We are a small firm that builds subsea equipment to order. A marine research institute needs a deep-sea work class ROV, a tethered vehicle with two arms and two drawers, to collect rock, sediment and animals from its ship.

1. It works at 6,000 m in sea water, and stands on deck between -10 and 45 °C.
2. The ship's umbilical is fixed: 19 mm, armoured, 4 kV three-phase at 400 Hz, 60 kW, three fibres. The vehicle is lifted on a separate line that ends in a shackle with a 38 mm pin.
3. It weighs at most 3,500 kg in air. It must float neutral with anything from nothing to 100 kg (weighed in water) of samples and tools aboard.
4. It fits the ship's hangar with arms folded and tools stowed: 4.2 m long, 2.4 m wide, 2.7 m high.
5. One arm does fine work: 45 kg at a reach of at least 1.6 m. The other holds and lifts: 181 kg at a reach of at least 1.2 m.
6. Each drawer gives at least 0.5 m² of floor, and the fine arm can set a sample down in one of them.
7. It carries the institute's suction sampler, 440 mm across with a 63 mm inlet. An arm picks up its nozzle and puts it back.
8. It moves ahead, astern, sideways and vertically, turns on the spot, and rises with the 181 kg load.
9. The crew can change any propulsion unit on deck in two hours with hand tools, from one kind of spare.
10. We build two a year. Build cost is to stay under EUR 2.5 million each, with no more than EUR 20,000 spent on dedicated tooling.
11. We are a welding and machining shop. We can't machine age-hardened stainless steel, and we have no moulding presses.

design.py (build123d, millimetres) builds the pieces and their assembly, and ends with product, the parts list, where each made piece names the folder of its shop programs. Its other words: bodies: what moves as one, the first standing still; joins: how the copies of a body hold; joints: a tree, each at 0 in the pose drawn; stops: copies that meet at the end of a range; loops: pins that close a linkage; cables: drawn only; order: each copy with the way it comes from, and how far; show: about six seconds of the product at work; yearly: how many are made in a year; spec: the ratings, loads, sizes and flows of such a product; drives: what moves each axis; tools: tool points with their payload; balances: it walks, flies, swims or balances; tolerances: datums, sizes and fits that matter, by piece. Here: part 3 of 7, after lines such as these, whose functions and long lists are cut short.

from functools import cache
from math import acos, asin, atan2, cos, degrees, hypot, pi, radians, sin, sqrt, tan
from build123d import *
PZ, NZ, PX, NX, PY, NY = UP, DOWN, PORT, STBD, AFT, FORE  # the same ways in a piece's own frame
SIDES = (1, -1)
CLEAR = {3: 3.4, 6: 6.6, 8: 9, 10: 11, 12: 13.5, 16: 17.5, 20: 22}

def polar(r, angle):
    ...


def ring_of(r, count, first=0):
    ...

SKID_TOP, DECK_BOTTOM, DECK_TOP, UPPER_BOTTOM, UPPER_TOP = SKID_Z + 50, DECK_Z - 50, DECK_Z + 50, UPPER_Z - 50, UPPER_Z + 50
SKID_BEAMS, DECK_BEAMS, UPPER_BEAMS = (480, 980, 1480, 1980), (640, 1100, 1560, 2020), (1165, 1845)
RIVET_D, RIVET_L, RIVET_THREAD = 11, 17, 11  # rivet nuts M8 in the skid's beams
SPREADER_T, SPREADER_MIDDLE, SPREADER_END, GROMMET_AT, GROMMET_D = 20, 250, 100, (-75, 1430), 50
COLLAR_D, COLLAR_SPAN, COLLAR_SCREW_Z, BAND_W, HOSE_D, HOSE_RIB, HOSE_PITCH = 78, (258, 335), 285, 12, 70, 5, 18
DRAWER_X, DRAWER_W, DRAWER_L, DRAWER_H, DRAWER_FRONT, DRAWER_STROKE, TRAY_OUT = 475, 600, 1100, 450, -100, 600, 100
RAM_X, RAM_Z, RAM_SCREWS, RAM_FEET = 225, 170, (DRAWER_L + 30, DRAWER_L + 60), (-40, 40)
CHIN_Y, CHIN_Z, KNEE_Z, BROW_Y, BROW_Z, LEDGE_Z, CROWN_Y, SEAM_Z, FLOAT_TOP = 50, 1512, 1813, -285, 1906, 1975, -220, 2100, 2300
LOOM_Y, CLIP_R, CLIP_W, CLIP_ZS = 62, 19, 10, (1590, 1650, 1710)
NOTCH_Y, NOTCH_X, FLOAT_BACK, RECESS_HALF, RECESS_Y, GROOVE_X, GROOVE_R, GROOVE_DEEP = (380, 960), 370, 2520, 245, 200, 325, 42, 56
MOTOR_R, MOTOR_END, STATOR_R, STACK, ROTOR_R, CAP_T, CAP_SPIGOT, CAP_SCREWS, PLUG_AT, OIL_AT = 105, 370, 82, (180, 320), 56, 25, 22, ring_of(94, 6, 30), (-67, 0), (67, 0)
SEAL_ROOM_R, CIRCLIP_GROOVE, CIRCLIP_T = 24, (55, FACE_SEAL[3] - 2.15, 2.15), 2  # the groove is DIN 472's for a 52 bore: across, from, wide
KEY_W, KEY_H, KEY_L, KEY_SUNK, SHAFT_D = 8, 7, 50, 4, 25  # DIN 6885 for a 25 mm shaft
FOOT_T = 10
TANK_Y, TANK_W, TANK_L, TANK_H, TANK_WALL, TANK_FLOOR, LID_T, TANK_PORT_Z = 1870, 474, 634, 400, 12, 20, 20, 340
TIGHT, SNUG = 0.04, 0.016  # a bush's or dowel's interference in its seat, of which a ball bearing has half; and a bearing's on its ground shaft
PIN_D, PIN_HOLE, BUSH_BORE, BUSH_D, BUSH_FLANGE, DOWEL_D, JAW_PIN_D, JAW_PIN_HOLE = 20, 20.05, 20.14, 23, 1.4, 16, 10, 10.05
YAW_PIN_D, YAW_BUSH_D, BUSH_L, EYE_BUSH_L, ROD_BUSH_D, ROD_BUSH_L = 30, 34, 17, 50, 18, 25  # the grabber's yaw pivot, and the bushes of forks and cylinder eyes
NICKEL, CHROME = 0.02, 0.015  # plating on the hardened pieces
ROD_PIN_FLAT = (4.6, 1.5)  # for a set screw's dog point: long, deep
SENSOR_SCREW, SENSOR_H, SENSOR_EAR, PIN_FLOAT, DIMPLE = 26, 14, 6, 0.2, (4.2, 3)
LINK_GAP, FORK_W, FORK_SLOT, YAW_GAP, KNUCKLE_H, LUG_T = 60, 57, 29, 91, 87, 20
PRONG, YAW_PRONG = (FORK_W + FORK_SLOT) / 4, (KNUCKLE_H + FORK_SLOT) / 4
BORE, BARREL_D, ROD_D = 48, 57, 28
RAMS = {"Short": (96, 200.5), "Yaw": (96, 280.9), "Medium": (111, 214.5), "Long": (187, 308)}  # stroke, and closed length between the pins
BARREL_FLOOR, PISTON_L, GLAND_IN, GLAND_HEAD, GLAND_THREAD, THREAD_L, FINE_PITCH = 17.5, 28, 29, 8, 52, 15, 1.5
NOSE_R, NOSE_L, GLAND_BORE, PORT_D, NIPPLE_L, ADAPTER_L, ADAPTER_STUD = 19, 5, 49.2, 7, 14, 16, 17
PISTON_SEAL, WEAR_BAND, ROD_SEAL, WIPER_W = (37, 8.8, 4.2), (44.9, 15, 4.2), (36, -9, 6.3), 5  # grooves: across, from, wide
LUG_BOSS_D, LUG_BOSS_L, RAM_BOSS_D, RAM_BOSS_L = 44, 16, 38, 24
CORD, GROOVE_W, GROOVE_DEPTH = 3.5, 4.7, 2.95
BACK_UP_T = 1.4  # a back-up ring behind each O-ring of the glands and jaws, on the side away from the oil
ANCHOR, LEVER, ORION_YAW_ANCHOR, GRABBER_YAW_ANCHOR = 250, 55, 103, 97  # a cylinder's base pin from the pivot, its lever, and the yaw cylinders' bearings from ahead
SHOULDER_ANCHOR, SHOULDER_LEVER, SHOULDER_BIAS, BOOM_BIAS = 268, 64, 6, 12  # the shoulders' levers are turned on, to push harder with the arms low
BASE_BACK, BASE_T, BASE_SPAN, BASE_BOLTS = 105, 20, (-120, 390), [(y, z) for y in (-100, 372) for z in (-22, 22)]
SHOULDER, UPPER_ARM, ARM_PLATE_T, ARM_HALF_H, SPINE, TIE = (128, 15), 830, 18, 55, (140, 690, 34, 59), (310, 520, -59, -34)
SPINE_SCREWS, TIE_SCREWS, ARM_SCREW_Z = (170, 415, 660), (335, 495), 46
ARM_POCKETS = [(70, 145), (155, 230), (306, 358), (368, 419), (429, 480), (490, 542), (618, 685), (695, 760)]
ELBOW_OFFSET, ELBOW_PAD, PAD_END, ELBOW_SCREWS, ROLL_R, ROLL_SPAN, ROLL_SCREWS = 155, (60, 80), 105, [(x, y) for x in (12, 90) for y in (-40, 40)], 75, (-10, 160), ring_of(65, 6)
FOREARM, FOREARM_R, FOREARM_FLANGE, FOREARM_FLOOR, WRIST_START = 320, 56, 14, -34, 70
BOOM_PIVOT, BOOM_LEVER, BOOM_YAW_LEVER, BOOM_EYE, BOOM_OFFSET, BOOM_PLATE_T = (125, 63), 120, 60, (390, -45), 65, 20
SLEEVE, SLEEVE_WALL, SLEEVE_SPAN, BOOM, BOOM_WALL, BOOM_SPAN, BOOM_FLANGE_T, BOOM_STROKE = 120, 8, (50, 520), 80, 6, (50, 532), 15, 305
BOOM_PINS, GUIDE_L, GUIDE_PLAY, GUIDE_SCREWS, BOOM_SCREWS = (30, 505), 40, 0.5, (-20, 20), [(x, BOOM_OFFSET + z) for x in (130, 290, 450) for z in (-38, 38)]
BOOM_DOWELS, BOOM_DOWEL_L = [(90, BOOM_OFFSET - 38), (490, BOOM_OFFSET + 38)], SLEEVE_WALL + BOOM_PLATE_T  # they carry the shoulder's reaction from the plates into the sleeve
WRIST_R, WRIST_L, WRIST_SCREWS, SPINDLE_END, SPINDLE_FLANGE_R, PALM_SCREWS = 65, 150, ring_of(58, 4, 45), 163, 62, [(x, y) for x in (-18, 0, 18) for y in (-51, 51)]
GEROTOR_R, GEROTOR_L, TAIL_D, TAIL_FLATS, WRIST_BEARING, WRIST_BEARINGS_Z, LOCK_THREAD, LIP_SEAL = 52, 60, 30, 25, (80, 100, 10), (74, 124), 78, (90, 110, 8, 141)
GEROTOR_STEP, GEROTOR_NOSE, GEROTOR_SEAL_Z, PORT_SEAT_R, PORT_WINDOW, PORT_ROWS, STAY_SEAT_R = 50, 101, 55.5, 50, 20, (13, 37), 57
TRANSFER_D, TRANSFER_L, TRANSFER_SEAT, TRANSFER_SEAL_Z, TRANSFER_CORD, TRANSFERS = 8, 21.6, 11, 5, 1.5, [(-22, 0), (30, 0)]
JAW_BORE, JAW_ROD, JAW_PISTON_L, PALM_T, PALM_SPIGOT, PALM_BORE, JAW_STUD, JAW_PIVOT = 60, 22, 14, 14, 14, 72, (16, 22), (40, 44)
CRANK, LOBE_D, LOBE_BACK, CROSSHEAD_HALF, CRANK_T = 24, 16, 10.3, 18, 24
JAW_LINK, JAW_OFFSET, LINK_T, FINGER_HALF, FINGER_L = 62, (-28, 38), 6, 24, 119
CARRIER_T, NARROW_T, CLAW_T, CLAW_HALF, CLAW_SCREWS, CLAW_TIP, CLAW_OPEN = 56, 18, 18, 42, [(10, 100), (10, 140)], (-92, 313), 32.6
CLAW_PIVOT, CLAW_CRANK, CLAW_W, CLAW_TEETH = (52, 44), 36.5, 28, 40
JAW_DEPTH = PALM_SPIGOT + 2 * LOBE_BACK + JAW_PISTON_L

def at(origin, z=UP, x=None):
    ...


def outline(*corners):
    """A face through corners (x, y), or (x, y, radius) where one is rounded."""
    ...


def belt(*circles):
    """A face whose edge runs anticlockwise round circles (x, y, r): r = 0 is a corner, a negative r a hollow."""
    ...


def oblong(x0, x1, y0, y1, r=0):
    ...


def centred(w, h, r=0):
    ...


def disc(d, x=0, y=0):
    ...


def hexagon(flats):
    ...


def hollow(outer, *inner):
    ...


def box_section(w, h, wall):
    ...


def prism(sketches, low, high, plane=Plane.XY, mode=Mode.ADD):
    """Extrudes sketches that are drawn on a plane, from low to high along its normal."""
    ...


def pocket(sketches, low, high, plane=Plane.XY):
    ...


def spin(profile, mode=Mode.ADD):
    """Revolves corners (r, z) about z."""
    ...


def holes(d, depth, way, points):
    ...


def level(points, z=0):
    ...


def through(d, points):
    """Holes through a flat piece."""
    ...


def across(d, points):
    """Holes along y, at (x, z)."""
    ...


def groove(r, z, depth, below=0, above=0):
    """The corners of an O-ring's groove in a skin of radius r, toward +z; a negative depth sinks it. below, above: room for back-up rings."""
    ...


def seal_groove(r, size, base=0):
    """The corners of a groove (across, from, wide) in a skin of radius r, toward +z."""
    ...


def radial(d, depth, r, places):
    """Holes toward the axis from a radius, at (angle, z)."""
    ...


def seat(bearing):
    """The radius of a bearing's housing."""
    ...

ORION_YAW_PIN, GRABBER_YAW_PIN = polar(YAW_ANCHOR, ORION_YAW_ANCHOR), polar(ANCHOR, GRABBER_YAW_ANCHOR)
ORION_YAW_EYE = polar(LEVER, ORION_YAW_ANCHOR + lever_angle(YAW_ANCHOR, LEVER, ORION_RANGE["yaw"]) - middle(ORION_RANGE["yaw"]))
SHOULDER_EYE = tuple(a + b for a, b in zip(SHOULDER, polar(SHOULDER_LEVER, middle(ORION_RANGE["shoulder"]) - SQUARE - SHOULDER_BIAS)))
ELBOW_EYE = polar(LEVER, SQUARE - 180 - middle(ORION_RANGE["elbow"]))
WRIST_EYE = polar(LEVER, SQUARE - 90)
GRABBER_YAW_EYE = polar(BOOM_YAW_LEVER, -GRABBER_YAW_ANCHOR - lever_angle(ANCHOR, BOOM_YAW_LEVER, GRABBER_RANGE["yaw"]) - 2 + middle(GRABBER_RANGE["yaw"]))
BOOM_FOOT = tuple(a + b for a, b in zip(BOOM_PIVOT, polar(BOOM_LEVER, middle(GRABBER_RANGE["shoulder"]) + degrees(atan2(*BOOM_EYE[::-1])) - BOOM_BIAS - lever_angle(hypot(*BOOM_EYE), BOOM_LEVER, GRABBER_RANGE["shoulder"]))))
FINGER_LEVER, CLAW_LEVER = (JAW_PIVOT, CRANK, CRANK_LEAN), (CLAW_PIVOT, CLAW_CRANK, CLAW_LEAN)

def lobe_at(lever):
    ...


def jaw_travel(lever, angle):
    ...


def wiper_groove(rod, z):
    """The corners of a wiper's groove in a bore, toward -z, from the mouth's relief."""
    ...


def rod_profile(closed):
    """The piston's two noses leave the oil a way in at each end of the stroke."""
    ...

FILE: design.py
def piston_rod(closed):
    spin(rod_profile(closed))
    across(ROD_BUSH_D, [(0, 0)])


def make_short_piston_rod():
    with BuildPart() as part:
        piston_rod(RAMS["Short"][1])
    return part.part


def make_yaw_piston_rod():
    with BuildPart() as part:
        piston_rod(RAMS["Yaw"][1])
    return part.part


def make_medium_piston_rod():
    with BuildPart() as part:
        piston_rod(RAMS["Medium"][1])
    return part.part


def make_long_piston_rod():
    with BuildPart() as part:
        piston_rod(RAMS["Long"][1])
    return part.part


GLAND_SEAL_Z, GLAND_R, WIPER_Z = 4.5 - GLAND_IN, GLAND_BORE / 2 - 0.04, GLAND_HEAD - WIPER_W
GLAND_GROOVE = (GLAND_BORE - 2 * GROOVE_DEPTH, GLAND_SEAL_Z - GROOVE_W / 2, GROOVE_W + BACK_UP_T)  # for a 3.5 cord and one back-up ring: across, from, wide
GLAND_PROFILE = [(ROD_D / 2, -GLAND_IN), (GLAND_R - 0.5, -GLAND_IN), (GLAND_R, 0.5 - GLAND_IN), *seal_groove(GLAND_R, GLAND_GROOVE), (GLAND_R, -THREAD_L), (GLAND_THREAD / 2 - 1, -THREAD_L), (GLAND_THREAD / 2, 1 - THREAD_L),
                 (GLAND_THREAD / 2, -3.5), (GLAND_THREAD / 2 - 1.2, -3.5), (GLAND_THREAD / 2 - 1.2, 0), (BARREL_D / 2, 0), (BARREL_D / 2, GLAND_HEAD - 3), (BARREL_D / 2 - 3, GLAND_HEAD), (ROD_D / 2 + 4.4, GLAND_HEAD),
                 (ROD_D / 2 + 4, GLAND_HEAD - 0.6), (ROD_D / 2 + 4, WIPER_Z), (ROD_D / 2, WIPER_Z), *seal_groove(ROD_D / 2, ROD_SEAL)[::-1]]


def make_gland():
    with BuildPart() as part:
        spin(GLAND_PROFILE)
        holes(4, 4, NZ, level(ring_of(22, 2), GLAND_HEAD))  # for a peg spanner
    return part.part


PINS = {"Arm pin": (PIN_D, LINK_GAP + 2 * ARM_PLATE_T), "Base pin": (PIN_D, YAW_GAP + 2 * LUG_T), "Boom pin": (PIN_D, SLEEVE + 2 * BOOM_PLATE_T), "Knuckle pin": (PIN_D, SLEEVE - 3), "Claw pin": (PIN_D, 2 * CLAW_HALF),
        "Crank pin": (JAW_PIN_D, 2 * FINGER_HALF), "Link pin": (JAW_PIN_D, 2 * (FINGER_HALF + LINK_T) + 0.4), "Sensor pin": (PIN_D, LINK_GAP + 2 * (ARM_PLATE_T + PIN_FLOAT)),
        "Orion yaw pin": (PIN_D, YAW_GAP + 2 * (LUG_T + PIN_FLOAT)), "Grabber yaw pin": (YAW_PIN_D, YAW_GAP + 2 * (LUG_T + PIN_FLOAT))}  # across, long
PIN_HEAD, PIN_HEX, KEEPERS = 3.5, (19, 10), {JAW_PIN_D: (6, 14), PIN_D: (12, 28), YAW_PIN_D: (16, 28)}  # the keeper's thread and hole


def pin_radius(name):
    """As ground; once plated, the pin is 0.02 under its size."""
    return PINS[name][0] / 2 - 0.01 - NICKEL - CHROME


def pin_profile(name):
    (d, length), r = PINS[name], pin_radius(name)
    return [(0, -length), (r - 0.6, -length), (r, 0.6 - length), (r, 0), (0.75 * d, 0), (0.75 * d, PIN_HEAD - 1), (0.75 * d - 1, PIN_HEAD), (0, PIN_HEAD)]


def pin(name, prong=0):
    """prong: where the inner link's set screw locks it, from its middle."""
    d, length = PINS[name]
    spin(pin_profile(name))
    holes(*KEEPERS[d], PZ, [(0, 0, -length)])
    if prong:
        holes(*DIMPLE, NX, [(d / 2, 0, prong - length / 2)])


def make_sensor_pin():
    with BuildPart() as part:
        pin("Sensor pin", PRONG)
    return part.part


def make_orion_yaw_pin():
    with BuildPart() as part:
        pin("Orion yaw pin", YAW_PRONG)
    return part.part


def make_grabber_yaw_pin():
    with BuildPart() as part:
        pin("Grabber yaw pin")
    return part.part


def make_arm_pin():
    with BuildPart() as part:
        pin("Arm pin")
    return part.part


def make_base_pin():
    with BuildPart() as part:
        pin("Base pin")
    return part.part


def make_boom_pin():
    with BuildPart() as part:
        pin("Boom pin")
    return part.part


def make_knuckle_pin():
    with BuildPart() as part:
        pin("Knuckle pin")
    return part.part


def make_claw_pin():
    with BuildPart() as part:
        pin("Claw pin")
        prism(hexagon(PIN_HEX[0]), PIN_HEAD, PIN_HEX[1])
    return part.part


def make_crank_pin():
    with BuildPart() as part:
        pin("Crank pin")
    return part.part


def make_link_pin():
    with BuildPart() as part:
        pin("Link pin")
    return part.part


def make_pin_boss():  # brings a pin's support up to the cylinder that it carries
    with BuildPart() as part:
        prism(hollow(disc(LUG_BOSS_D), disc(PIN_HOLE)), 0, LUG_BOSS_L)
    return part.part


def make_ram_boss():
    with BuildPart() as part:
        prism(hollow(disc(RAM_BOSS_D), disc(PIN_HOLE)), 0, RAM_BOSS_L)
    return part.part


# ======================================================================== arm bases and the dexterous arm
def base_lug(anchor, hollow_at, bore):
    """The lugs are welded on a spacer, and their holes are finished in line afterwards."""
    prism(belt((-BASE_BACK, -50, 0), (0, 0, 36), (*hollow_at, -30), (*anchor, 26), (-BASE_BACK, anchor[1] + 34, 0)), 0, LUG_T)
    through(bore, [(0, 0)])
    through(PIN_HOLE, [anchor])


def make_base_lug():
    with BuildPart() as part:
        base_lug(ORION_YAW_PIN, (6, 68), BUSH_D)
        through(6, ring_of(SENSOR_SCREW, 2))
    return part.part

def make_grabber_lug():
    with BuildPart() as part:
        base_lug(GRABBER_YAW_PIN, (20, 66), YAW_BUSH_D)
    return part.part


def make_base_plate():
    with BuildPart() as part:
        prism(oblong(*BASE_SPAN, -75, 75, 12), 0, BASE_T)
        through(CLEAR[12], BASE_BOLTS)
    return part.part


def rod_eye(eye, lock):
    """The bore along y for a rod's pin, and the thread in one prong for its set screw, which comes from lock."""
    across(DOWEL_D, [eye])
    holes(6, 25, lock, [(eye[0], PRONG, eye[1])])


def knuckle_tail(eye, pin_d):
    """The slot, pivot and eye with which a knuckle sits in its base."""
    pocket(oblong(-120, 34, -FORK_SLOT / 2, FORK_SLOT / 2, 11), -100, 100, Plane.XZ)
    through(pin_d + PIN_HOLE - PIN_D, [(0, 0)])
    through(DOWEL_D, [eye])
    holes(6, 25, NX, [(*eye, YAW_PRONG)])


def make_orion_knuckle():
    w, h = FORK_W / 2, KNUCKLE_H / 2
    with BuildPart() as part:
        prism(belt((-90, -h, 0), (100, -h - 20, -20), (*SHOULDER_EYE, 18), (*SHOULDER, h - SHOULDER[1]), (-90, h, 0)), -w, w, Plane.XZ)
        prism(belt((*ORION_YAW_EYE, 20), (0, 0, w), (200, -w, 0), (200, w, 0), (0, 0, w)), -100, 100, mode=Mode.INTERSECT)
        pocket(oblong(88, 220, -FORK_SLOT / 2, FORK_SLOT / 2, 11), -100, 100)
        knuckle_tail(ORION_YAW_EYE, PIN_D)
        across(PIN_HOLE, [SHOULDER])
        holes(6, w, NY, [(0, 0, YAW_PRONG)])
        holes(6, h, PZ, [(SHOULDER[0], PRONG, SHOULDER[1])])
        rod_eye(SHOULDER_EYE, NZ)
    return part.part


ARM_SCREWS = [(x, ARM_SCREW_Z) for x in SPINE_SCREWS] + [(x, -ARM_SCREW_Z) for x in TIE_SCREWS]


def upper_arm_plate():
    prism(belt((0, 0, ARM_HALF_H), (UPPER_ARM, 0, ARM_HALF_H)), 0, ARM_PLATE_T)
    pocket([outline((a - 8, -29, 7), (b - 8, -29, 7), (b + 8, 29, 7), (a + 8, 29, 7)) for a, b in ARM_POCKETS], ARM_PLATE_T - 7, ARM_PLATE_T)
    through(BUSH_D, [(0, 0), (UPPER_ARM, 0)])
    through(PIN_HOLE, [(SHOULDER_ANCHOR, 0), (UPPER_ARM - ANCHOR, 0)])
    through(CLEAR[8], ARM_SCREWS)
    holes(14.5, 9, NZ, level(ARM_SCREWS, ARM_PLATE_T))


def make_upper_arm_right():
    with BuildPart() as part:
        upper_arm_plate()
        through(6, [(x + s * SENSOR_SCREW, 0) for x in (0, UPPER_ARM) for s in SIDES])
    return part.part


def make_upper_arm_left():
    with BuildPart() as part:
        upper_arm_plate()
        mirror(about=Plane.XZ, mode=Mode.REPLACE)
    return part.part


def arm_bar(size, screws, z):
    x0, x1, z0, z1 = size
    prism(centred(LINK_GAP, z1 - z0, 3), x0, x1)
    for s in SIDES:
        holes(8, 20, (-s, 0, 0), [(s * LINK_GAP / 2, z - (z0 + z1) / 2, x) for x in screws])


def make_arm_spine():
    with BuildPart() as part:
        arm_bar(SPINE, SPINE_SCREWS, ARM_SCREW_Z)
    return part.part


def make_arm_tie():
    with BuildPart() as part:
        arm_bar(TIE, TIE_SCREWS, -ARM_SCREW_Z)
    return part.part


def make_elbow_block():
    with BuildPart() as part:
        prism(belt((-28, ELBOW_PAD[0], 0), (0, 0, 28), (*ELBOW_EYE, 18), (ELBOW_EYE[0] + 18, ELBOW_PAD[0], 0)), -FORK_W / 2, FORK_W / 2, Plane.XZ)
        pocket(centred(200, FORK_SLOT), -50, ELBOW_PAD[0])
        prism(oblong(-28, PAD_END, -52, 52, 10), *ELBOW_PAD)
        across(PIN_HOLE, [(0, 0)])
        holes(6, 30, NX, [(0, PRONG, 0)])
        rod_eye(ELBOW_EYE, PX)
        through(CLEAR[10], ELBOW_SCREWS)
        holes(17.5, 11, PZ, level(ELBOW_SCREWS, ELBOW_PAD[0]))
    return part.part


FOREARM_PROFILE = [(0, 0), (ROLL_R - 1, 0), (ROLL_R - 1, FOREARM_FLANGE), (FOREARM_R, FOREARM_FLANGE), (FOREARM_R, FOREARM + 44), (0, FOREARM + 44)]


def make_forearm():
    half = PINS["Arm pin"][1] / 2
    with BuildPart() as part:
        spin(FOREARM_PROFILE)
        prism(belt((-80, -10, 0), (80, -10, 0), (80, FOREARM - 190, 0), (0, FOREARM, 42), (-80, FOREARM - 190, 0)), -100, 100, Plane.XZ, Mode.INTERSECT)
        for s in SIDES:
            pocket(oblong(-80, 80, s * half, s * 80), 40, 400)
        pocket(oblong(-LINK_GAP / 2, LINK_GAP / 2, 22, 500, LINK_GAP / 2), FOREARM_FLOOR, 80, Plane.YZ)
        pocket(oblong(-LINK_GAP / 2, LINK_GAP / 2, 170, 500, LINK_GAP / 2), -80, 0, Plane.YZ)
        across(PIN_HOLE, [(0, FOREARM - ANCHOR)])
        across(BUSH_D, [(0, FOREARM)])
        holes(6, ARM_PLATE_T, NY, [(0, half, FOREARM + s * SENSOR_SCREW) for s in SIDES])
        holes(CLEAR[8], FOREARM_FLANGE, PZ, level(ROLL_SCREWS))
    return part.part


YOKE_FLANGE = (WRIST_START - 20, WRIST_START)


def make_wrist_yoke():
    with BuildPart() as part:
        prism(belt((-28, YOKE_FLANGE[0] + 1, 0), (0, 0, 28), (*WRIST_EYE, 18), (54, YOKE_FLANGE[0] - 11, -11), (56, YOKE_FLANGE[0], 0), (56, YOKE_FLANGE[0] + 1, 0)), -FORK_W / 2, FORK_W / 2, Plane.XZ)
        pocket(centred(200, FORK_SLOT), -50, YOKE_FLANGE[0])
        prism(disc(2 * WRIST_R), *YOKE_FLANGE)
        across(PIN_HOLE, [(0, 0)])
        holes(6, 30, NX, [(0, -PRONG, 0)])
        rod_eye(WRIST_EYE, PX)
        through(CLEAR[8], WRIST_SCREWS)
    return part.part


# ======================================================================== the grabber
def make_grabber_knuckle():
    w, h, wide = FORK_W / 2, KNUCKLE_H / 2, PINS["Knuckle pin"][1] / 2
    with BuildPart() as part:
        prism(belt((-90, -h, 0), (125, -h - 25, -25), (*BOOM_FOOT, 23), (*BOOM_PIVOT, 32), (55, h + 25, -25), (-90, h, 0)), -wide, wide, Plane.XZ)
        prism(belt((0, 0, w), (28, -w - 20, -20), (90, 15 - wide, 15), (250, -wide, 0), (250, wide, 0), (90, wide - 15, 15), (28, w + 20, -20), (GRABBER_YAW_EYE[0], w - 18, 18)), -100, 100, mode=Mode.INTERSECT)
        pocket(oblong(85, 280, -LINK_GAP / 2, LINK_GAP / 2, 16), -100, 100)
        knuckle_tail(GRABBER_YAW_EYE, YAW_PIN_D)
        across(BUSH_D, [BOOM_PIVOT])
        across(PIN_HOLE, [BOOM_FOOT])
    return part.part


def boom_plate():
    top, end = BOOM_OFFSET + SLEEVE / 2, SLEEVE_SPAN[1]
    prism(belt((0, 0, 48), (140, -75, -60), (*BOOM_EYE, 22), (end - 12, 17, 12), (end - 12, top - 12, 12), (70, top - 25, 25)), 0, BOOM_PLATE_T)
    pocket([outline((x - 10, BOOM_OFFSET - 24, 7), (x + 45, BOOM_OFFSET - 24, 7), (x + 65, BOOM_OFFSET + 24, 7), (x + 10, BOOM_OFFSET + 24, 7)) for x in range(130, 470, 70)], BOOM_PLATE_T - 8, BOOM_PLATE_T)
    pocket(outline((230, -8, 7), (385, -48, 7), (455, -8, 7)), BOOM_PLATE_T - 8, BOOM_PLATE_T)
    through(PIN_HOLE, [(0, 0), (BOOM_PINS[0], BOOM_OFFSET)])
    through(DOWEL_D, BOOM_DOWELS)
    through(CLEAR[8], BOOM_SCREWS)
    holes(14.5, 11.5, NZ, level(BOOM_SCREWS, BOOM_PLATE_T))


def make_boom_plate_right():
    with BuildPart() as part:
        boom_plate()
    return part.part


def make_boom_plate_left():
    with BuildPart() as part:
        boom_plate()
        mirror(about=Plane.XZ, mode=Mode.REPLACE)
    return part.part


FRONT_GUIDE_Z, TAIL_GUIDE_Z = SLEEVE_SPAN[1] - GUIDE_L / 2, BOOM_SPAN[0] + GUIDE_L / 2


def make_boom_sleeve():
    with BuildPart() as part:
        prism(box_section(SLEEVE, SLEEVE, SLEEVE_WALL), *SLEEVE_SPAN)
        for d, points in ((8, BOOM_SCREWS), (DOWEL_D, BOOM_DOWELS)):
            across(d, [(z - BOOM_OFFSET, x) for x, z in points])
        holes(8, SLEEVE, PX, [(-SLEEVE / 2, y, FRONT_GUIDE_Z) for y in GUIDE_SCREWS])
    return part.part


def make_boom_clevis():
    """Its foot spans the sleeve from wall to wall."""
    top = BOOM_OFFSET - SLEEVE / 2 - BOOM_EYE[1]
    with BuildPart() as part:
        prism(belt((-25, top - 20, 0), (0, 0, 20), (75, top - 20, 0)), -FORK_W / 2, FORK_W / 2, Plane.XZ)
        pocket(centred(200, FORK_SLOT), -50, top)
        prism(oblong(-25, 75, 6 - SLEEVE / 2, SLEEVE / 2 - 6, 10), top - 20, top)
        rod_eye((0, 0), NZ)
    return part.part


def make_boom_tube():
    with BuildPart() as part:
        prism(box_section(BOOM, BOOM, BOOM_WALL), *BOOM_SPAN)
        across(DOWEL_D, [(0, BOOM_PINS[1])])
        holes(6, BOOM, PX, [(-BOOM / 2, y, TAIL_GUIDE_Z) for y in GUIDE_SCREWS])
    return part.part


GUIDE_W, GUIDE_BORE = SLEEVE - 2 * (SLEEVE_WALL + GUIDE_PLAY), BOOM + 2 * GUIDE_PLAY


def guide(peg):
    """A wear ring, kept in place by screws that stand in its plain holes as pegs. It keeps its play from the tubes as they measure after welding and coating."""
    prism(centred(GUIDE_W, GUIDE_W, 3), -GUIDE_L / 2, GUIDE_L / 2)
    pocket(centred(GUIDE_BORE, GUIDE_BORE), -GUIDE_L / 2, GUIDE_L / 2)
    through(11, ring_of(GUIDE_BORE / sqrt(2) - 4.5, 4, 45))  # corner reliefs
    holes(peg + 0.2, GUIDE_W, PX, [(-GUIDE_W / 2, y, 0) for y in GUIDE_SCREWS])


def make_front_guide():
    with BuildPart() as part:
        guide(8)
    return part.part


def make_tail_guide():
    with BuildPart() as part:
        guide(10)
    return part.part


def make_boom_flange():
    with BuildPart() as part:
        prism(disc(2 * WRIST_R + 10), 0, BOOM_FLANGE_T)
        through(CLEAR[8], WRIST_SCREWS)
    return part.part


# ======================================================================== wrist and jaws
WRIST_PROFILE = [(GEROTOR_R + 0.5, 0), (WRIST_R, 0), (WRIST_R, 30), (WRIST_R - 1, 30), (WRIST_R - 1, 33), (WRIST_R, 33), (WRIST_R, WRIST_L - 2), (WRIST_R - 2, WRIST_L), (LIP_SEAL[1] / 2 + 0.5, WRIST_L), (LIP_SEAL[1] / 2, WRIST_L - 1), (LIP_SEAL[1] / 2, LIP_SEAL[3]),
                 (seat(WRIST_BEARING), LIP_SEAL[3]), (seat(WRIST_BEARING), WRIST_BEARINGS_Z[1]), (47, WRIST_BEARINGS_Z[1]), (47, WRIST_BEARINGS_Z[0] + WRIST_BEARING[2]), (seat(WRIST_BEARING), WRIST_BEARINGS_Z[0] + WRIST_BEARING[2]), (seat(WRIST_BEARING), WRIST_BEARINGS_Z[0] - 1),
                 (GEROTOR_NOSE / 2, WRIST_BEARINGS_Z[0] - 3), (GEROTOR_NOSE / 2, GEROTOR_STEP + 2), (GEROTOR_NOSE / 2 + 0.7, GEROTOR_STEP), (GEROTOR_R, GEROTOR_STEP), (GEROTOR_R, 0.5)]
WRIST_PORTS = [(angle, z) for angle in (72, 108) for z in PORT_ROWS] + [(144, PORT_ROWS[1])]  # a pair for the gerotor, a pair for the jaw, and the drain, which keeps the bearings in oil at the reservoir's pressure
RESOLVER_SOCKET, GEROTOR_STAYS = (36, PORT_ROWS[1]), [(270, z) for z in PORT_ROWS]


def make_wrist_housing():
    """It holds no working oil: the hoses reach the gerotor's own ports through windows, behind its O-ring."""
    with BuildPart() as part:
        spin(WRIST_PROFILE)
        holes(8, 20, PZ, level(WRIST_SCREWS))
        for hole in radial(PORT_WINDOW, 20, WRIST_R, [*WRIST_PORTS, RESOLVER_SOCKET]) + radial(CLEAR[8], 20, WRIST_R, GEROTOR_STAYS) + radial(14.5, WRIST_R - STAY_SEAT_R, WRIST_R, GEROTOR_STAYS):
            holes(*hole)
    return part.part


LOCK_SPAN = (GEROTOR_L + 2, WRIST_BEARINGS_Z[0])
OIL_WAY, FLATS_END, CLOSING_WAY, SPINDLE_SEAT, PALM_STEP = 4, GEROTOR_L - 6, (33.5, 0), (WRIST_BEARING[0] + SNUG) / 2, SPINDLE_END - PALM_SPIGOT
JAW_FLOOR, SUMP_D, WAY_L = SPINDLE_END - JAW_DEPTH, 50, 46
SEAL_LEAD_R = 42.5  # the bearing's shoulder, from which a cone of 23 degrees leads the seal's lip onto its land, as DIN 3760 asks
SPINDLE_PROFILE = [(0, 8), (TAIL_D / 2 - 1, 8), (TAIL_D / 2, 9), (TAIL_D / 2, LOCK_SPAN[0]), (LOCK_THREAD / 2 - 1, LOCK_SPAN[0]), (LOCK_THREAD / 2, LOCK_SPAN[0] + 1), (LOCK_THREAD / 2, LOCK_SPAN[1] - 2.5), (LOCK_THREAD / 2 - 1.2, LOCK_SPAN[1] - 2.5),
                   (LOCK_THREAD / 2 - 1.2, LOCK_SPAN[1] + 0.5), (WRIST_BEARING[0] / 2 - 0.5, LOCK_SPAN[1] + 0.5), (SPINDLE_SEAT, LOCK_SPAN[1] + 1), (SPINDLE_SEAT, WRIST_BEARINGS_Z[1] + WRIST_BEARING[2]), (SEAL_LEAD_R, WRIST_BEARINGS_Z[1] + WRIST_BEARING[2]),
                   (LIP_SEAL[0] / 2, LIP_SEAL[3] - 1), (LIP_SEAL[0] / 2, WRIST_L + 1), (SPINDLE_FLANGE_R, WRIST_L + 1), (SPINDLE_FLANGE_R, SPINDLE_END), (PALM_BORE / 2 + 0.8, SPINDLE_END), (PALM_BORE / 2, SPINDLE_END - 2), (PALM_BORE / 2, PALM_STEP),
                   (JAW_BORE / 2 + 0.8, PALM_STEP), (JAW_BORE / 2, PALM_STEP - 2), (JAW_BORE / 2, JAW_FLOOR), (SUMP_D / 2, JAW_FLOOR), (SUMP_D / 2, JAW_FLOOR - 1), (0, JAW_FLOOR - 1)]


def make_wrist_spindle():
    """The jaw's cylinder. Oil from the gerotor's rotary union comes in by two sealed tubes; it opens the jaws through the floor, and closes them through the wall."""
    with BuildPart() as part:
        spin(SPINDLE_PROFILE)
        pocket([oblong(s * TAIL_FLATS / 2, s * 20, -20, 20) for s in SIDES], 0, FLATS_END)
        holes(TRANSFER_D, TRANSFER_SEAT, PZ, level(TRANSFERS, LOCK_SPAN[0]))
        through(OIL_WAY, TRANSFERS[:1])
        for d, way, mouth in ((OIL_WAY + 2, PZ, (*TRANSFERS[1], LOCK_SPAN[0])), (OIL_WAY, NZ, (*CLOSING_WAY, PALM_STEP))):
            holes(d, WAY_L, way, [mouth])
            with Locations(at(mouth, way) * Pos(0, 0, WAY_L)):
                Cone(d / 2, 0, 0.3 * d, align=(Align.CENTER, Align.CENTER, Align.MIN), mode=Mode.SUBTRACT)
        holes(10, SPINDLE_END - WRIST_L, NZ, level(PALM_SCREWS, SPINDLE_END))
    return part.part


TRANSFER_R = TRANSFER_D / 2 - 0.02
TRANSFER_PROFILE = [(1.5, -TRANSFER_L / 2), (TRANSFER_R - 0.5, -TRANSFER_L / 2), (TRANSFER_R, 0.5 - TRANSFER_L / 2), *[p for s in SIDES[::-1] for p in seal_groove(TRANSFER_R, (5.6, s * TRANSFER_SEAL_Z - 1.05 - BACK_UP_T * (s > 0), 2.1 + BACK_UP_T))],
                    (TRANSFER_R, TRANSFER_L / 2 - 0.5), (TRANSFER_R - 0.5, TRANSFER_L / 2), (1.5, TRANSFER_L / 2)]


def make_transfer_tube():  # carries the jaw's oil over the joint between rotor and spindle
    with BuildPart() as part:
        spin(TRANSFER_PROFILE)
    return part.part


LOCK_PROFILE = [(LOCK_THREAD / 2, LOCK_SPAN[0]), (46, LOCK_SPAN[0]), (46, LOCK_SPAN[1] - 2), (43, LOCK_SPAN[1]), (LOCK_THREAD / 2, LOCK_SPAN[1])]


def make_lock_ring():
    with BuildPart() as part:
        spin(LOCK_PROFILE)
        holes(4, 5, PZ, level(ring_of(42.7, 2), LOCK_SPAN[0]))
    return part.part


PISTON_FACE = JAW_PIVOT[1] - LOBE_BACK - CROSSHEAD_HALF  # the rod's end over the spindle's face, with the jaws shut
JAW_PISTON_R, JAW_ROD_R, JAW_TAP, JAW_SEAL_Z = JAW_BORE / 2 - 0.04, JAW_ROD / 2 - 0.03, JAW_STUD[1] + 6, JAW_PISTON_L / 2 - JAW_DEPTH
JAW_PISTON_PROFILE = [(0, -JAW_DEPTH), (JAW_BORE / 2 - 1, -JAW_DEPTH), (JAW_PISTON_R, 1 - JAW_DEPTH), *groove(JAW_PISTON_R, JAW_SEAL_Z, 0.04 - GROOVE_DEPTH, BACK_UP_T, BACK_UP_T), (JAW_PISTON_R, JAW_PISTON_L - JAW_DEPTH),
                      (JAW_ROD_R, JAW_PISTON_L - JAW_DEPTH), (JAW_ROD_R, PISTON_FACE - 1.5), (JAW_ROD / 2 - 0.8, PISTON_FACE), (0, PISTON_FACE)]


def make_jaw_piston():
    with BuildPart() as part:
        spin(JAW_PISTON_PROFILE)
        holes(JAW_STUD[0], JAW_TAP, NZ, [(0, 0, PISTON_FACE)])
        holes(5, 5, PZ, level(ring_of(20.5, 2), -JAW_DEPTH))  # for a peg spanner
    return part.part


STUD_RELIEF = 3.5


def crosshead_profile(r):
    half, length = JAW_STUD[0] / 2, JAW_STUD[1]
    return [(0, -length), (half - 1.4, -length), (half, 1.4 - length), (half, -STUD_RELIEF), (half - 1.3, -STUD_RELIEF), (half - 1.3, 0), (r, 0), (r, 2 * CROSSHEAD_HALF), (0, 2 * CROSSHEAD_HALF)]


def crosshead(width):
    """A block with a slot for each crank's lobe, on a stud that screws into the piston's rod."""
    spin(crosshead_profile(10))
    prism(Pos(0, CROSSHEAD_HALF) * centred(44, 2 * CROSSHEAD_HALF), -width / 2, width / 2, Plane.XZ)
    pocket([Pos(s * 25, CROSSHEAD_HALF) * centred(36, LOBE_D + 0.1 + 2 * (2 * NICKEL + CHROME), 5.5) for s in SIDES], -width, width, Plane.XZ)


def make_finger_crosshead():
    with BuildPart() as part:
        crosshead(CRANK_T)
    return part.part


def make_claw_crosshead():
    with BuildPart() as part:
        crosshead(CARRIER_T)
    return part.part


PALM_SEAL_Z, PALM_WIPER_Z = -6.5, PALM_T - WIPER_W - 2


def palm_profile(spigot, r, top):
    """The nose of the spigot stops the piston, and leaves the closing oil a way in."""
    rim = PALM_BORE / 2 - 0.04
    return [(JAW_ROD / 2, -spigot), (NOSE_R, -spigot), (NOSE_R, 2 - PALM_SPIGOT), (rim - 1, 2 - PALM_SPIGOT), (rim, 3 - PALM_SPIGOT), *groove(rim, PALM_SEAL_Z, 0.04 - GROOVE_DEPTH, above=BACK_UP_T), (rim, 0), (r, 0), (r, top), (JAW_ROD / 2 + 0.75, top),
            *wiper_groove(JAW_ROD, PALM_WIPER_Z), *groove(JAW_ROD / 2, PALM_SEAL_Z, GROOVE_DEPTH - 0.03, above=BACK_UP_T)[::-1]]


INNER_PIVOT = (JAW_PIVOT[0] + JAW_OFFSET[0], JAW_PIVOT[1] + JAW_OFFSET[1])  # so that their pins pass the crosshead
CLAW_SPIGOT = round(PALM_SPIGOT + 2 * LOBE_BACK - jaw_travel(CLAW_LEVER, CLAW_OPEN), 1)
FINGER_PALM, CLAW_PALM = (PALM_SPIGOT, SPINDLE_FLANGE_R), (CLAW_SPIGOT, 70)


def palm(size, cheek, inner, outer):
    spin(palm_profile(*size, PALM_T))
    for s in SIDES:
        prism(cheek, min(s * inner, s * outer), max(s * inner, s * outer), Plane.XZ)
    holes(CLEAR[10], PALM_T, PZ, level(PALM_SCREWS))


def make_finger_palm():
    (x, z), (u, v) = JAW_PIVOT, INNER_PIVOT
    with BuildPart() as part:
        palm(FINGER_PALM, belt((-x - 14, PALM_T, 0), (x + 14, PALM_T, 0), (x, z, 14), (u, v, 11), (-u, v, 11), (-x, z, 14)), CRANK_T / 2 + 0.2, FINGER_HALF)
        pocket(hollow(disc(4 * FINGER_PALM[1]), disc(2 * FINGER_PALM[1])), PALM_T, 100)
        across(JAW_PIN_HOLE, [(s * a, b) for s in SIDES for a, b in (JAW_PIVOT, INNER_PIVOT)])
    return part.part


CLAW_FLARE = [(CLAW_PALM[1], PALM_T), (83, 32)]  # the cheeks' corners stand out beyond the flange


def make_claw_palm():
    x, z = CLAW_PIVOT
    with BuildPart() as part:
        palm(CLAW_PALM, belt((-x - 18, PALM_T, 0), (x + 18, PALM_T, 0), (x, z, 18), (-x, z, 18)), CARRIER_T / 2 + 0.2, CLAW_HALF)
        spin([*CLAW_FLARE, (CLAW_FLARE[1][0], PALM_T)], Mode.SUBTRACT)
        across(PIN_HOLE, [(s * x, z) for s in SIDES])
        across(13, [(s * 14, z) for s in SIDES])  # for rinsing the crosshead
    return part.part


def lobe(lever, along, aside):
    """The bell crank's short arm, whose round end runs in the crosshead, with a hollow on each side of its neck."""
    hollows = [polar(hypot(along, aside), 180 + lever[2] + s * degrees(atan2(aside, along))) for s in SIDES]
    return (*hollows[1], -3), (*lobe_at(lever), LOBE_D / 2), (*hollows[0], -3)


def make_jaw_crank():
    with BuildPart() as part:
        prism(belt((0, 0, 12), (0, JAW_LINK, 10), *lobe(FINGER_LEVER, 15, 7.5)), -CRANK_T / 2, CRANK_T / 2)
        through(JAW_PIN_HOLE, [(0, 0), (0, JAW_LINK)])
    return part.part


def make_jaw_link():
    with BuildPart() as part:
        prism(belt((0, 0, 10), (0, JAW_LINK, 10)), 0, LINK_T)
        through(JAW_PIN_HOLE, [(0, 0), (0, JAW_LINK)])
    return part.part


def make_jaw_finger():
    face = -JAW_PIVOT[0]
    with BuildPart() as part:
        prism(belt((0, 0, 12), (2, 40, 8), (face + 9, FINGER_L - 3, 3), (face, FINGER_L, 0), (face, 92, 0), (face + 12, 83, -4), (face, 74, 0), (face, 52, 0), (*JAW_OFFSET, 10.5)), -FINGER_HALF, FINGER_HALF)
        prism(outline((-FINGER_HALF, -20), (FINGER_HALF, -20), (FINGER_HALF, 56), (11, FINGER_L + 1), (-11, FINGER_L + 1), (-FINGER_HALF, 56)), -60, 60, Plane.ZY, Mode.INTERSECT)
        pocket(oblong(-CRANK_T / 2 - 0.2, CRANK_T / 2 + 0.2, -40, 19, 6.5), -60, 60, Plane.ZY)
        through(JAW_PIN_HOLE, [(0, 0), JAW_OFFSET])
    return part.part


def carrier():
    prism(belt((0, 0, 15), (12, 70, 14), (18, 150, 8), (2, 150, 8), (-32, 80, -26), (-22, 13, -8), *lobe(CLAW_LEVER, 28.5, 8.4)), -CARRIER_T / 2, CARRIER_T / 2)
    through(PIN_HOLE, [(0, 0)])
    through(CLEAR[8], CLAW_SCREWS)


def make_wide_carrier():
    with BuildPart() as part:
        carrier()
    return part.part


def make_narrow_carrier():
    with BuildPart() as part:
        carrier()
        for s in SIDES:
            pocket(oblong(-32, 48, 78, 170), min(s * NARROW_T / 2, s * CARRIER_T), max(s * NARROW_T / 2, s * CARRIER_T))
    return part.part


def make_claw():
    root, bend = CLAW_SCREWS[0][1] - 16, CLAW_SCREWS[1][1] + 22
    face, back = CLAW_SCREWS[0][0] - CLAW_W / 2, CLAW_SCREWS[0][0] + CLAW_W / 2
    inside = Edge.make_three_point_arc((face, bend), (-28, 250), (CLAW_TIP[0] - 4, CLAW_TIP[1] - 8))
    teeth = [inside.position_at(k / (2 * CLAW_TEETH)) + inside.tangent_at(k / (2 * CLAW_TEETH)).cross(Vector(0, 0, 1)) * (1.4 * (k % 2)) for k in range(2 * CLAW_TEETH + 1)]
    with BuildPart() as part:
        with BuildSketch():
            with BuildLine():
                Polyline((back, bend), (back, root), (face, root), *teeth, CLAW_TIP)
                ThreePointArc(CLAW_TIP, (-8, 262), (back, bend))
            make_face()
        extrude(amount=CLAW_T)
        through(CLEAR[8], CLAW_SCREWS)
    return part.part


# ======================================================================== bought parts
SCREW_HEADS = {"Screw": {3: (5.5, 3), 6: (10, 6), 8: (13, 8), 10: (16, 10), 12: (18, 12), 16: (24, 16)}, "Bolt": {12: (18, 7.5), 16: (24, 10), 20: (30, 12.5)}, "Button screw": {8: (14, 4.4)},
               "Flange screw": {6: (13.6, 3.3), 12: (26, 6.6)}, "Countersunk screw": {10: (22.4, 6.2)}}  # across, high
NUTS = {8: (13, 6.8, 9.5), 10: (16, 8.4, 11.4), 12: (18, 10.8, 14.4), 16: (24, 14.8, 19.6), 20: (30, 18, 24)}  # flats, thread, high
WASHERS = {8: (8.4, 16, 1.6), 12: (13, 60, 4), 16: (17, 50, 3), 20: (21, 37, 3)}


def make_screw(kind, d, length):
    wide, high = SCREW_HEADS[kind][d]
    top = 0 if kind == "Countersunk screw" else high
    with BuildPart() as part:
        spin([(0, -length), (d / 2 - 0.6, -length), (d / 2, 0.6 - length), (d / 2, 0), (0, 0)])
        if kind == "Bolt":
            prism(hexagon(wide), 0, high)
        else:
            spin([(0, top - high), (d / 2, -high), (wide / 2, 0), (0, 0)] if top == 0 else
                 [(0, 0), (wide / 2, 0), (wide / 2, 0.9 * high), (0.44 * wide, high), (0, high)] if kind == "Screw" else [(0, 0), (wide / 2, 0), (wide / 2, 0.2 * high), (0.4 * wide, 0.6 * high), (0.25 * wide, high), (0, high)])
            pocket(hexagon((0.8 if kind == "Screw" else 0.62) * d), top - 0.55 * high, top)
    return part.part


def make_nut(d):
    flats, thread, high = NUTS[d]
    with BuildPart() as part:
        prism(hexagon(flats), 0, thread)
        spin([(0, thread), (0.47 * flats, thread), (0.4 * flats, high), (0, high)])
        through(d, [(0, 0)])
    return part.part


def make_ring(bore, outside, width):
    """A washer, spacer or shaft seal."""
    with BuildPart() as part:
        prism(hollow(disc(outside), disc(bore)), 0, width)
    return part.part


def make_rod(d, length):
    with BuildPart() as part:
        spin([(0, -length), (d / 2 - 0.6, -length), (d / 2, 0.6 - length), (d / 2, 0), (0, 0)])
    return part.part


def make_dowel(length, knurled=12):
    r, knurl = DOWEL_D / 2, (DOWEL_D + TIGHT) / 2
    with BuildPart() as part:
        spin([(0, 0), (r - 0.6, 0), (r, 0.6), (r, length - knurled), (knurl, length - knurled + 0.5), (knurl, length - 0.6), (r - 0.6, length), (0, length)])
    return part.part


def make_rod_pin(length, prong):
    """A sliding fit in its fork; its flat lies prong from the middle, toward +x."""
    r, (long, deep) = DOWEL_D / 2 - 0.01, ROD_PIN_FLAT
    with BuildPart() as part:
        spin([(0, -length / 2), (r - 0.6, -length / 2), (r, 0.6 - length / 2), (r, length / 2 - 0.6), (r - 0.6, length / 2), (0, length / 2)])
        pocket(oblong(DOWEL_D / 2 - deep, DOWEL_D, -r, r), prong - long / 2, prong + long / 2)
    return part.part


def make_circlip():
    """Drawn as it sits in its groove."""
    r = CIRCLIP_GROOVE[0] / 2
    with BuildPart() as part:
        prism(hollow(disc(2 * r), disc(2 * r - 7.6, 0.9, 0)), 0, CIRCLIP_T)
        prism([disc(6.6, *polar(r - 4.6, s * 16)) for s in SIDES], 0, CIRCLIP_T)
        pocket(oblong(0, r, -3.6, 3.6), 0, CIRCLIP_T)
        through(2.5, [polar(r - 4.6, s * 16) for s in SIDES])
    return part.part


RIVET_TAPS = (8, RIVET_THREAD, PZ, [(0, 0, -RIVET_L)])


def make_rivet_nut():  # drawn without the bulge that setting gives it
    with BuildPart() as part:
        spin([(4, -RIVET_L), (RIVET_D / 2, -RIVET_L), (RIVET_D / 2, 0), (4.4, 0), (4.4, RIVET_THREAD - RIVET_L), (4, RIVET_THREAD - RIVET_L)])
    return part.part


def make_grommet():
    r = GROMMET_D / 2
    with BuildPart() as part:
        spin([(r - 5, -SPREADER_T), (r + 0.3, -SPREADER_T), (r + 0.3, 0), (r + 6, 0), (r + 6, 4), (r - 5, 4)])
    return part.part


def make_loom_clip():
    """A band round the loom, on a foot that lies in the float's groove."""
    middle_y = CHIN_Y + GROOVE_DEEP - GROOVE_R - LOOM_Y
    with BuildPart() as part:
        prism([disc(2 * CLIP_R + 5), oblong(-6, 6, 0, 60), oblong(-18, 18, middle_y + GROOVE_R - 8, 60)], -CLIP_W / 2, CLIP_W / 2)
        prism(disc(2 * GROOVE_R, 0, middle_y), -CLIP_W, CLIP_W, mode=Mode.INTERSECT)
        through(2 * CLIP_R, [(0, 0)])
    return part.part


def make_hose_clamp(d):
    """A band with its worm's housing and hexagon."""
    with BuildPart() as part:
        prism(disc(d + 1.6), 0, BAND_W)
        prism(disc(11, d / 2 + 5.5, BAND_W / 2), -10, 10, Plane.XZ)
        prism(Pos(d / 2 + 5.5, BAND_W / 2) * hexagon(7), 10, 17, Plane.XZ)
        through(d, [(0, 0)])
    return part.part


def hose_fitting(d, stud, flats, high):
    """A stud, a hexagon, and a JIC 4 male end: 7/16-20 UNF, 37 degree cone, bore 4.4."""
    prism(hexagon(flats), 0, high - 10)
    spin([(0, -stud), (d / 2, -stud), (d / 2, 0), (5.55, 0), (5.55, high - 4), (2.5, high), (0, high)])
    through(4.4, [(0, 0)])

def make_hose_nipple():
    with BuildPart() as part:
        hose_fitting(PORT_D, 3.5, 12, NIPPLE_L)
    return part.part


def make_hose_adapter():
    with BuildPart() as part:
        hose_fitting(8, ADAPTER_STUD, 14, ADAPTER_L)
    return part.part


BLEED_STUD = 10


def make_bleed_screw():
    with BuildPart() as part:
        spin([(0, -BLEED_STUD), (4, -BLEED_STUD), (4, 0), (7.5, 0), (7.5, 1.5), (0, 1.5)])
        prism(hexagon(12), 1.5, 7)
    return part.part


def make_wiper(rod):
    """Its lips are drawn free: the inner one smaller than the rod, the outer one larger than its seat."""
    r = rod / 2
    with BuildPart() as part:
        spin([(r + 0.8, 0), (r + 3.9, 0), (r + 4.2, WIPER_W), (r + 3, WIPER_W), (r + 2.6, 1.5), (r + 1.8, 1.5), (r + 0.7, WIPER_W), (r - 0.4, WIPER_W)])
    return part.part


def make_wear_band():
    with BuildPart() as part:
        prism(hollow(disc(BORE - 0.04), disc(WEAR_BAND[0])), 0, 4)
        pocket(oblong(0, BORE, -1, 1), 0, 4)
    return part.part


def make_back_up_ring(bore, outside):
    """Its scarf cut is drawn as a straight slit, open as when the ring is sprung into its groove; in service it closes."""
    half = outside / 48
    with BuildPart() as part:
        prism(hollow(disc(outside), disc(bore)), 0, BACK_UP_T)
        pocket(oblong(0, outside, -half, half), 0, BACK_UP_T)
    return part.part


def make_rod_seal():
    r = ROD_D / 2
    with BuildPart() as part:
        spin([(r - 0.5, 0), (r + 1.2, 0), (r + 2, 2.5), (r + 2.8, 0), (r + 4.4, 0), (r + 3.9, 2.5), (r + 3.9, 5.7), (r + 0.1, 5.7), (r + 0.1, 2.5)])
    return part.part


def make_set_screw(length, dog=0):
    """M6; it stands on its point."""
    with BuildPart() as part:
        spin([(0, -dog), (2, -dog), *([(2, 0)] if dog else []), (3, 1), (3, length - dog), (0, length - dog)])
        pocket(hexagon(3), length - dog - 3, length - dog)
    return part.part


def make_o_ring(bore, cord=CORD):
    with BuildPart() as part:
        Torus((bore + cord) / 2, cord / 2)
    return part.part


def make_bearing_ring(size, outer):
    bore, outside, width = size[:3]
    split = bore + 0.32 * (outside - bore)
    with BuildPart() as part:
        prism(hollow(disc(outside), disc(split + 0.2)) if outer else hollow(disc(split), disc(bore)), 0, width)
    return part.part


def make_bush(length, pin_d=PIN_D, d=BUSH_D, flange=15):  # its bore is D11, which leaves the pin free once the bush is pressed in, and in frost
    bore = pin_d + BUSH_BORE - PIN_D
    with BuildPart() as part:
        prism(hollow(disc(d + TIGHT), disc(bore)), -length, 0)
        if flange:
            prism(hollow(disc(2 * flange), disc(bore)), 0, BUSH_FLANGE)
    return part.part


def make_key():
    with BuildPart() as part:
        prism(centred(KEY_W, KEY_L, KEY_W / 2), 0, KEY_H, Plane.YZ)
    return part.part


SLOT_NUT_TAPS = (8, 7.4, PY, [(0, 4, 0)])


def make_slot_nut():
    with BuildPart() as part:
        prism(outline((-7.6, 4), (7.6, 4), (7.6, 7.8), (4, 11.4), (-4, 11.4), (-7.6, 7.8)), -11, 11)
        holes(*SLOT_NUT_TAPS)
    return part.part


PLUG_STUD, PLUG_L, PENETRATOR_L, STUD_L = 12, 42, 55, 14


def make_connector():
    with BuildPart() as part:
        spin([(0, -PLUG_STUD), (8, -PLUG_STUD), (8, 8), (11, 8), (11, 30), (7, PLUG_L), (0, PLUG_L)])
        prism(hexagon(24), 0, 8)
    return part.part


def make_penetrator():
    with BuildPart() as part:
        spin([(0, -LID_T), (10, -LID_T), (10, 10), (15, 10), (15, 38), (11, PENETRATOR_L), (0, PENETRATOR_L)])
        prism(hexagon(32), 0, 10)
    return part.part


def make_joint_sensor():
    """Sits on the fork, over the magnet in the end of the pin that turns with the inner link."""
    with BuildPart() as part:
        prism(belt((-SENSOR_SCREW, 0, 7), (0, 0, 19), (SENSOR_SCREW, 0, 7), (0, 0, 19)), 0, SENSOR_EAR)
        spin([(0, SENSOR_EAR), (18, SENSOR_EAR), (18, SENSOR_H - 3), (15, SENSOR_H), (0, SENSOR_H)])
        holes(30, 5.5, PZ, [(0, 0, 0)])
        through(CLEAR[6], ring_of(SENSOR_SCREW, 2))
    return part.part


def make_sensor_magnet():
    with BuildPart() as part:
        spin([(0, -STUD_L), (6, -STUD_L), (6, 0), (14, 0), (14, 4), (0, 4)])
    return part.part


def make_beacon():
    with BuildPart() as part:
        spin([(0, -STUD_L), (6, -STUD_L), (6, 0), (25, 0), (25, 70), (19, 70), (19, 105, 12), (0, 105)])
    return part.part


def make_stator():
    with BuildPart() as part:
        spin([(ROTOR_R + 1, STACK[0]), (ROTOR_R + 3, STACK[0]), (ROTOR_R + 3, STACK[0] - 20, 6), (STATOR_R - 6, STACK[0] - 20, 6), (STATOR_R - 6, STACK[0]), (STATOR_R - 0.03, STACK[0]), (STATOR_R - 0.03, STACK[1]),
              (STATOR_R - 6, STACK[1]), (STATOR_R - 6, STACK[1] + 20, 6), (ROTOR_R + 3, STACK[1] + 20, 6), (ROTOR_R + 3, STACK[1]), (ROTOR_R + 1, STACK[1])])
    return part.part


def make_rotor():
    with BuildPart() as part:
        prism(hollow(disc(2 * ROTOR_R), disc(40.05)), *STACK)
    return part.part


GEROTOR_TAPS = radial(8, ADAPTER_STUD + 2, PORT_SEAT_R, WRIST_PORTS) + radial(8, 14, GEROTOR_R, GEROTOR_STAYS)


def make_gerotor_case():
    """The hose adapters seal on its spot faces; two screws through the housing take its torque."""
    r, nose = GEROTOR_R - 0.03, GEROTOR_NOSE / 2 - 0.04
    with BuildPart() as part:
        spin([(0, 0), (r, 0), (r, GEROTOR_STEP), (nose, GEROTOR_STEP), *groove(nose, GEROTOR_SEAL_Z, 0.04 - GROOVE_DEPTH), (nose, GEROTOR_L - 0.5), (nose - 0.5, GEROTOR_L), (LOCK_THREAD / 2, GEROTOR_L), (LOCK_THREAD / 2, GEROTOR_STEP - 2),
              (29, GEROTOR_STEP - 2), (29, 4), (0, 4)])
        for hole in radial(18, GEROTOR_R - PORT_SEAT_R, GEROTOR_R, [*WRIST_PORTS, RESOLVER_SOCKET]) + GEROTOR_TAPS:
            holes(*hole)
    return part.part


def make_gerotor_rotor():
    """It slips over the spindle's tail, and drives it by the two flats."""
    with BuildPart() as part:
        prism(disc(57.6), 4.5, GEROTOR_STEP)
        prism(disc(LOCK_THREAD - 0.4), GEROTOR_STEP - 1.5, LOCK_SPAN[0])
        holes(TAIL_D + 0.05, GEROTOR_L, PZ, [(0, 0, SPINDLE_PROFILE[0][1])])
        prism([oblong(s * (TAIL_FLATS / 2 + 0.02), s * 20, -10, 10) for s in SIDES], 4.5, FLATS_END - 1)
        holes(TRANSFER_D, TRANSFER_SEAT, NZ, level(TRANSFERS, LOCK_SPAN[0]))
    return part.part


ROLL_FACE = ROLL_SPAN[1] - 16
ROLL_CASE_TAPS, ROLL_OUTPUT_TAPS = (10, 20, PX, [(-ROLL_R, y, x) for x, y in ELBOW_SCREWS]), (8, 14, NZ, level(ROLL_SCREWS, ROLL_SPAN[1]))


def make_roll_case():
    bands = [p for z in (30, 58, 112) for p in ((ROLL_R, z), (ROLL_R - 2, z), (ROLL_R - 2, z + 16), (ROLL_R, z + 16))]
    with BuildPart() as part:
        spin([(0, ROLL_SPAN[0]), (ROLL_R - 6, ROLL_SPAN[0]), (ROLL_R, ROLL_SPAN[0] + 6), *bands, (ROLL_R, ROLL_FACE - 0.5), (45.05, ROLL_FACE - 0.5), (45.05, 20), (0, 20)])
        prism(oblong(-ROLL_R, -48, -52, 52), 0, PAD_END)
        holes(*ROLL_CASE_TAPS)
    return part.part


def make_roll_output():
    with BuildPart() as part:
        spin([(0, 20.5), (45, 20.5), (45, ROLL_FACE), (ROLL_R, ROLL_FACE), (ROLL_R, ROLL_SPAN[1]), (0, ROLL_SPAN[1])])
        holes(*ROLL_OUTPUT_TAPS)
    return part.part


BOOM_RAM_L, BOSS_GAP = BOOM_PINS[1] - BOOM_PINS[0], SLEEVE / 2 - RAM_BOSS_L


def make_boom_ram_barrel():
    with BuildPart() as part:
        spin([(0, 10), (25, 10), (25, BOOM_RAM_L - 25), (11.05, BOOM_RAM_L - 25), (11.05, 65 + BOOM_STROKE), (20.05, 65 + BOOM_STROKE), (20.05, 35), (0, 35)])
        prism(disc(36), 0.5 - BOSS_GAP, BOSS_GAP - 0.5, Plane.XZ)
        across(PIN_HOLE, [(0, 0)])
    return part.part


def make_boom_ram_rod():
    with BuildPart() as part:
        spin([(0, 35), (20, 35), (20, 65), (11, 65), (11, BOOM_RAM_L), (0, BOOM_RAM_L)])
        prism(disc(32, 0, BOOM_RAM_L), BOOM_WALL - BOOM / 2 + 0.5, BOOM / 2 - BOOM_WALL - 0.5, Plane.XZ)
        across(DOWEL_D + 0.05, [(0, BOOM_RAM_L)])
    return part.part


RAM_RISE, RAM_HALF = RAM_Z - SKID_TOP, DRAWER_STROKE / 2 + 20
RAM_EYE = [DRAWER_FRONT + y - SKID_BEAMS[2] for y in RAM_SCREWS]


def make_drawer_ram_barrel():
    with BuildPart() as part:
        prism(oblong(-52, 52, -RAM_RISE, FOOT_T - RAM_RISE), -28, 28)
        prism(oblong(-22, 22, -RAM_RISE, 0), -28, 28)
        prism(disc(50), -RAM_HALF - 30, RAM_HALF + 25)
        holes(40.1, 2 * RAM_HALF, PZ, [(0, 0, -RAM_HALF)])
        holes(20.1, 40, NZ, [(0, 0, -RAM_HALF)])
        across(CLEAR[8], [(x, 0) for x in RAM_FEET])
    return part.part
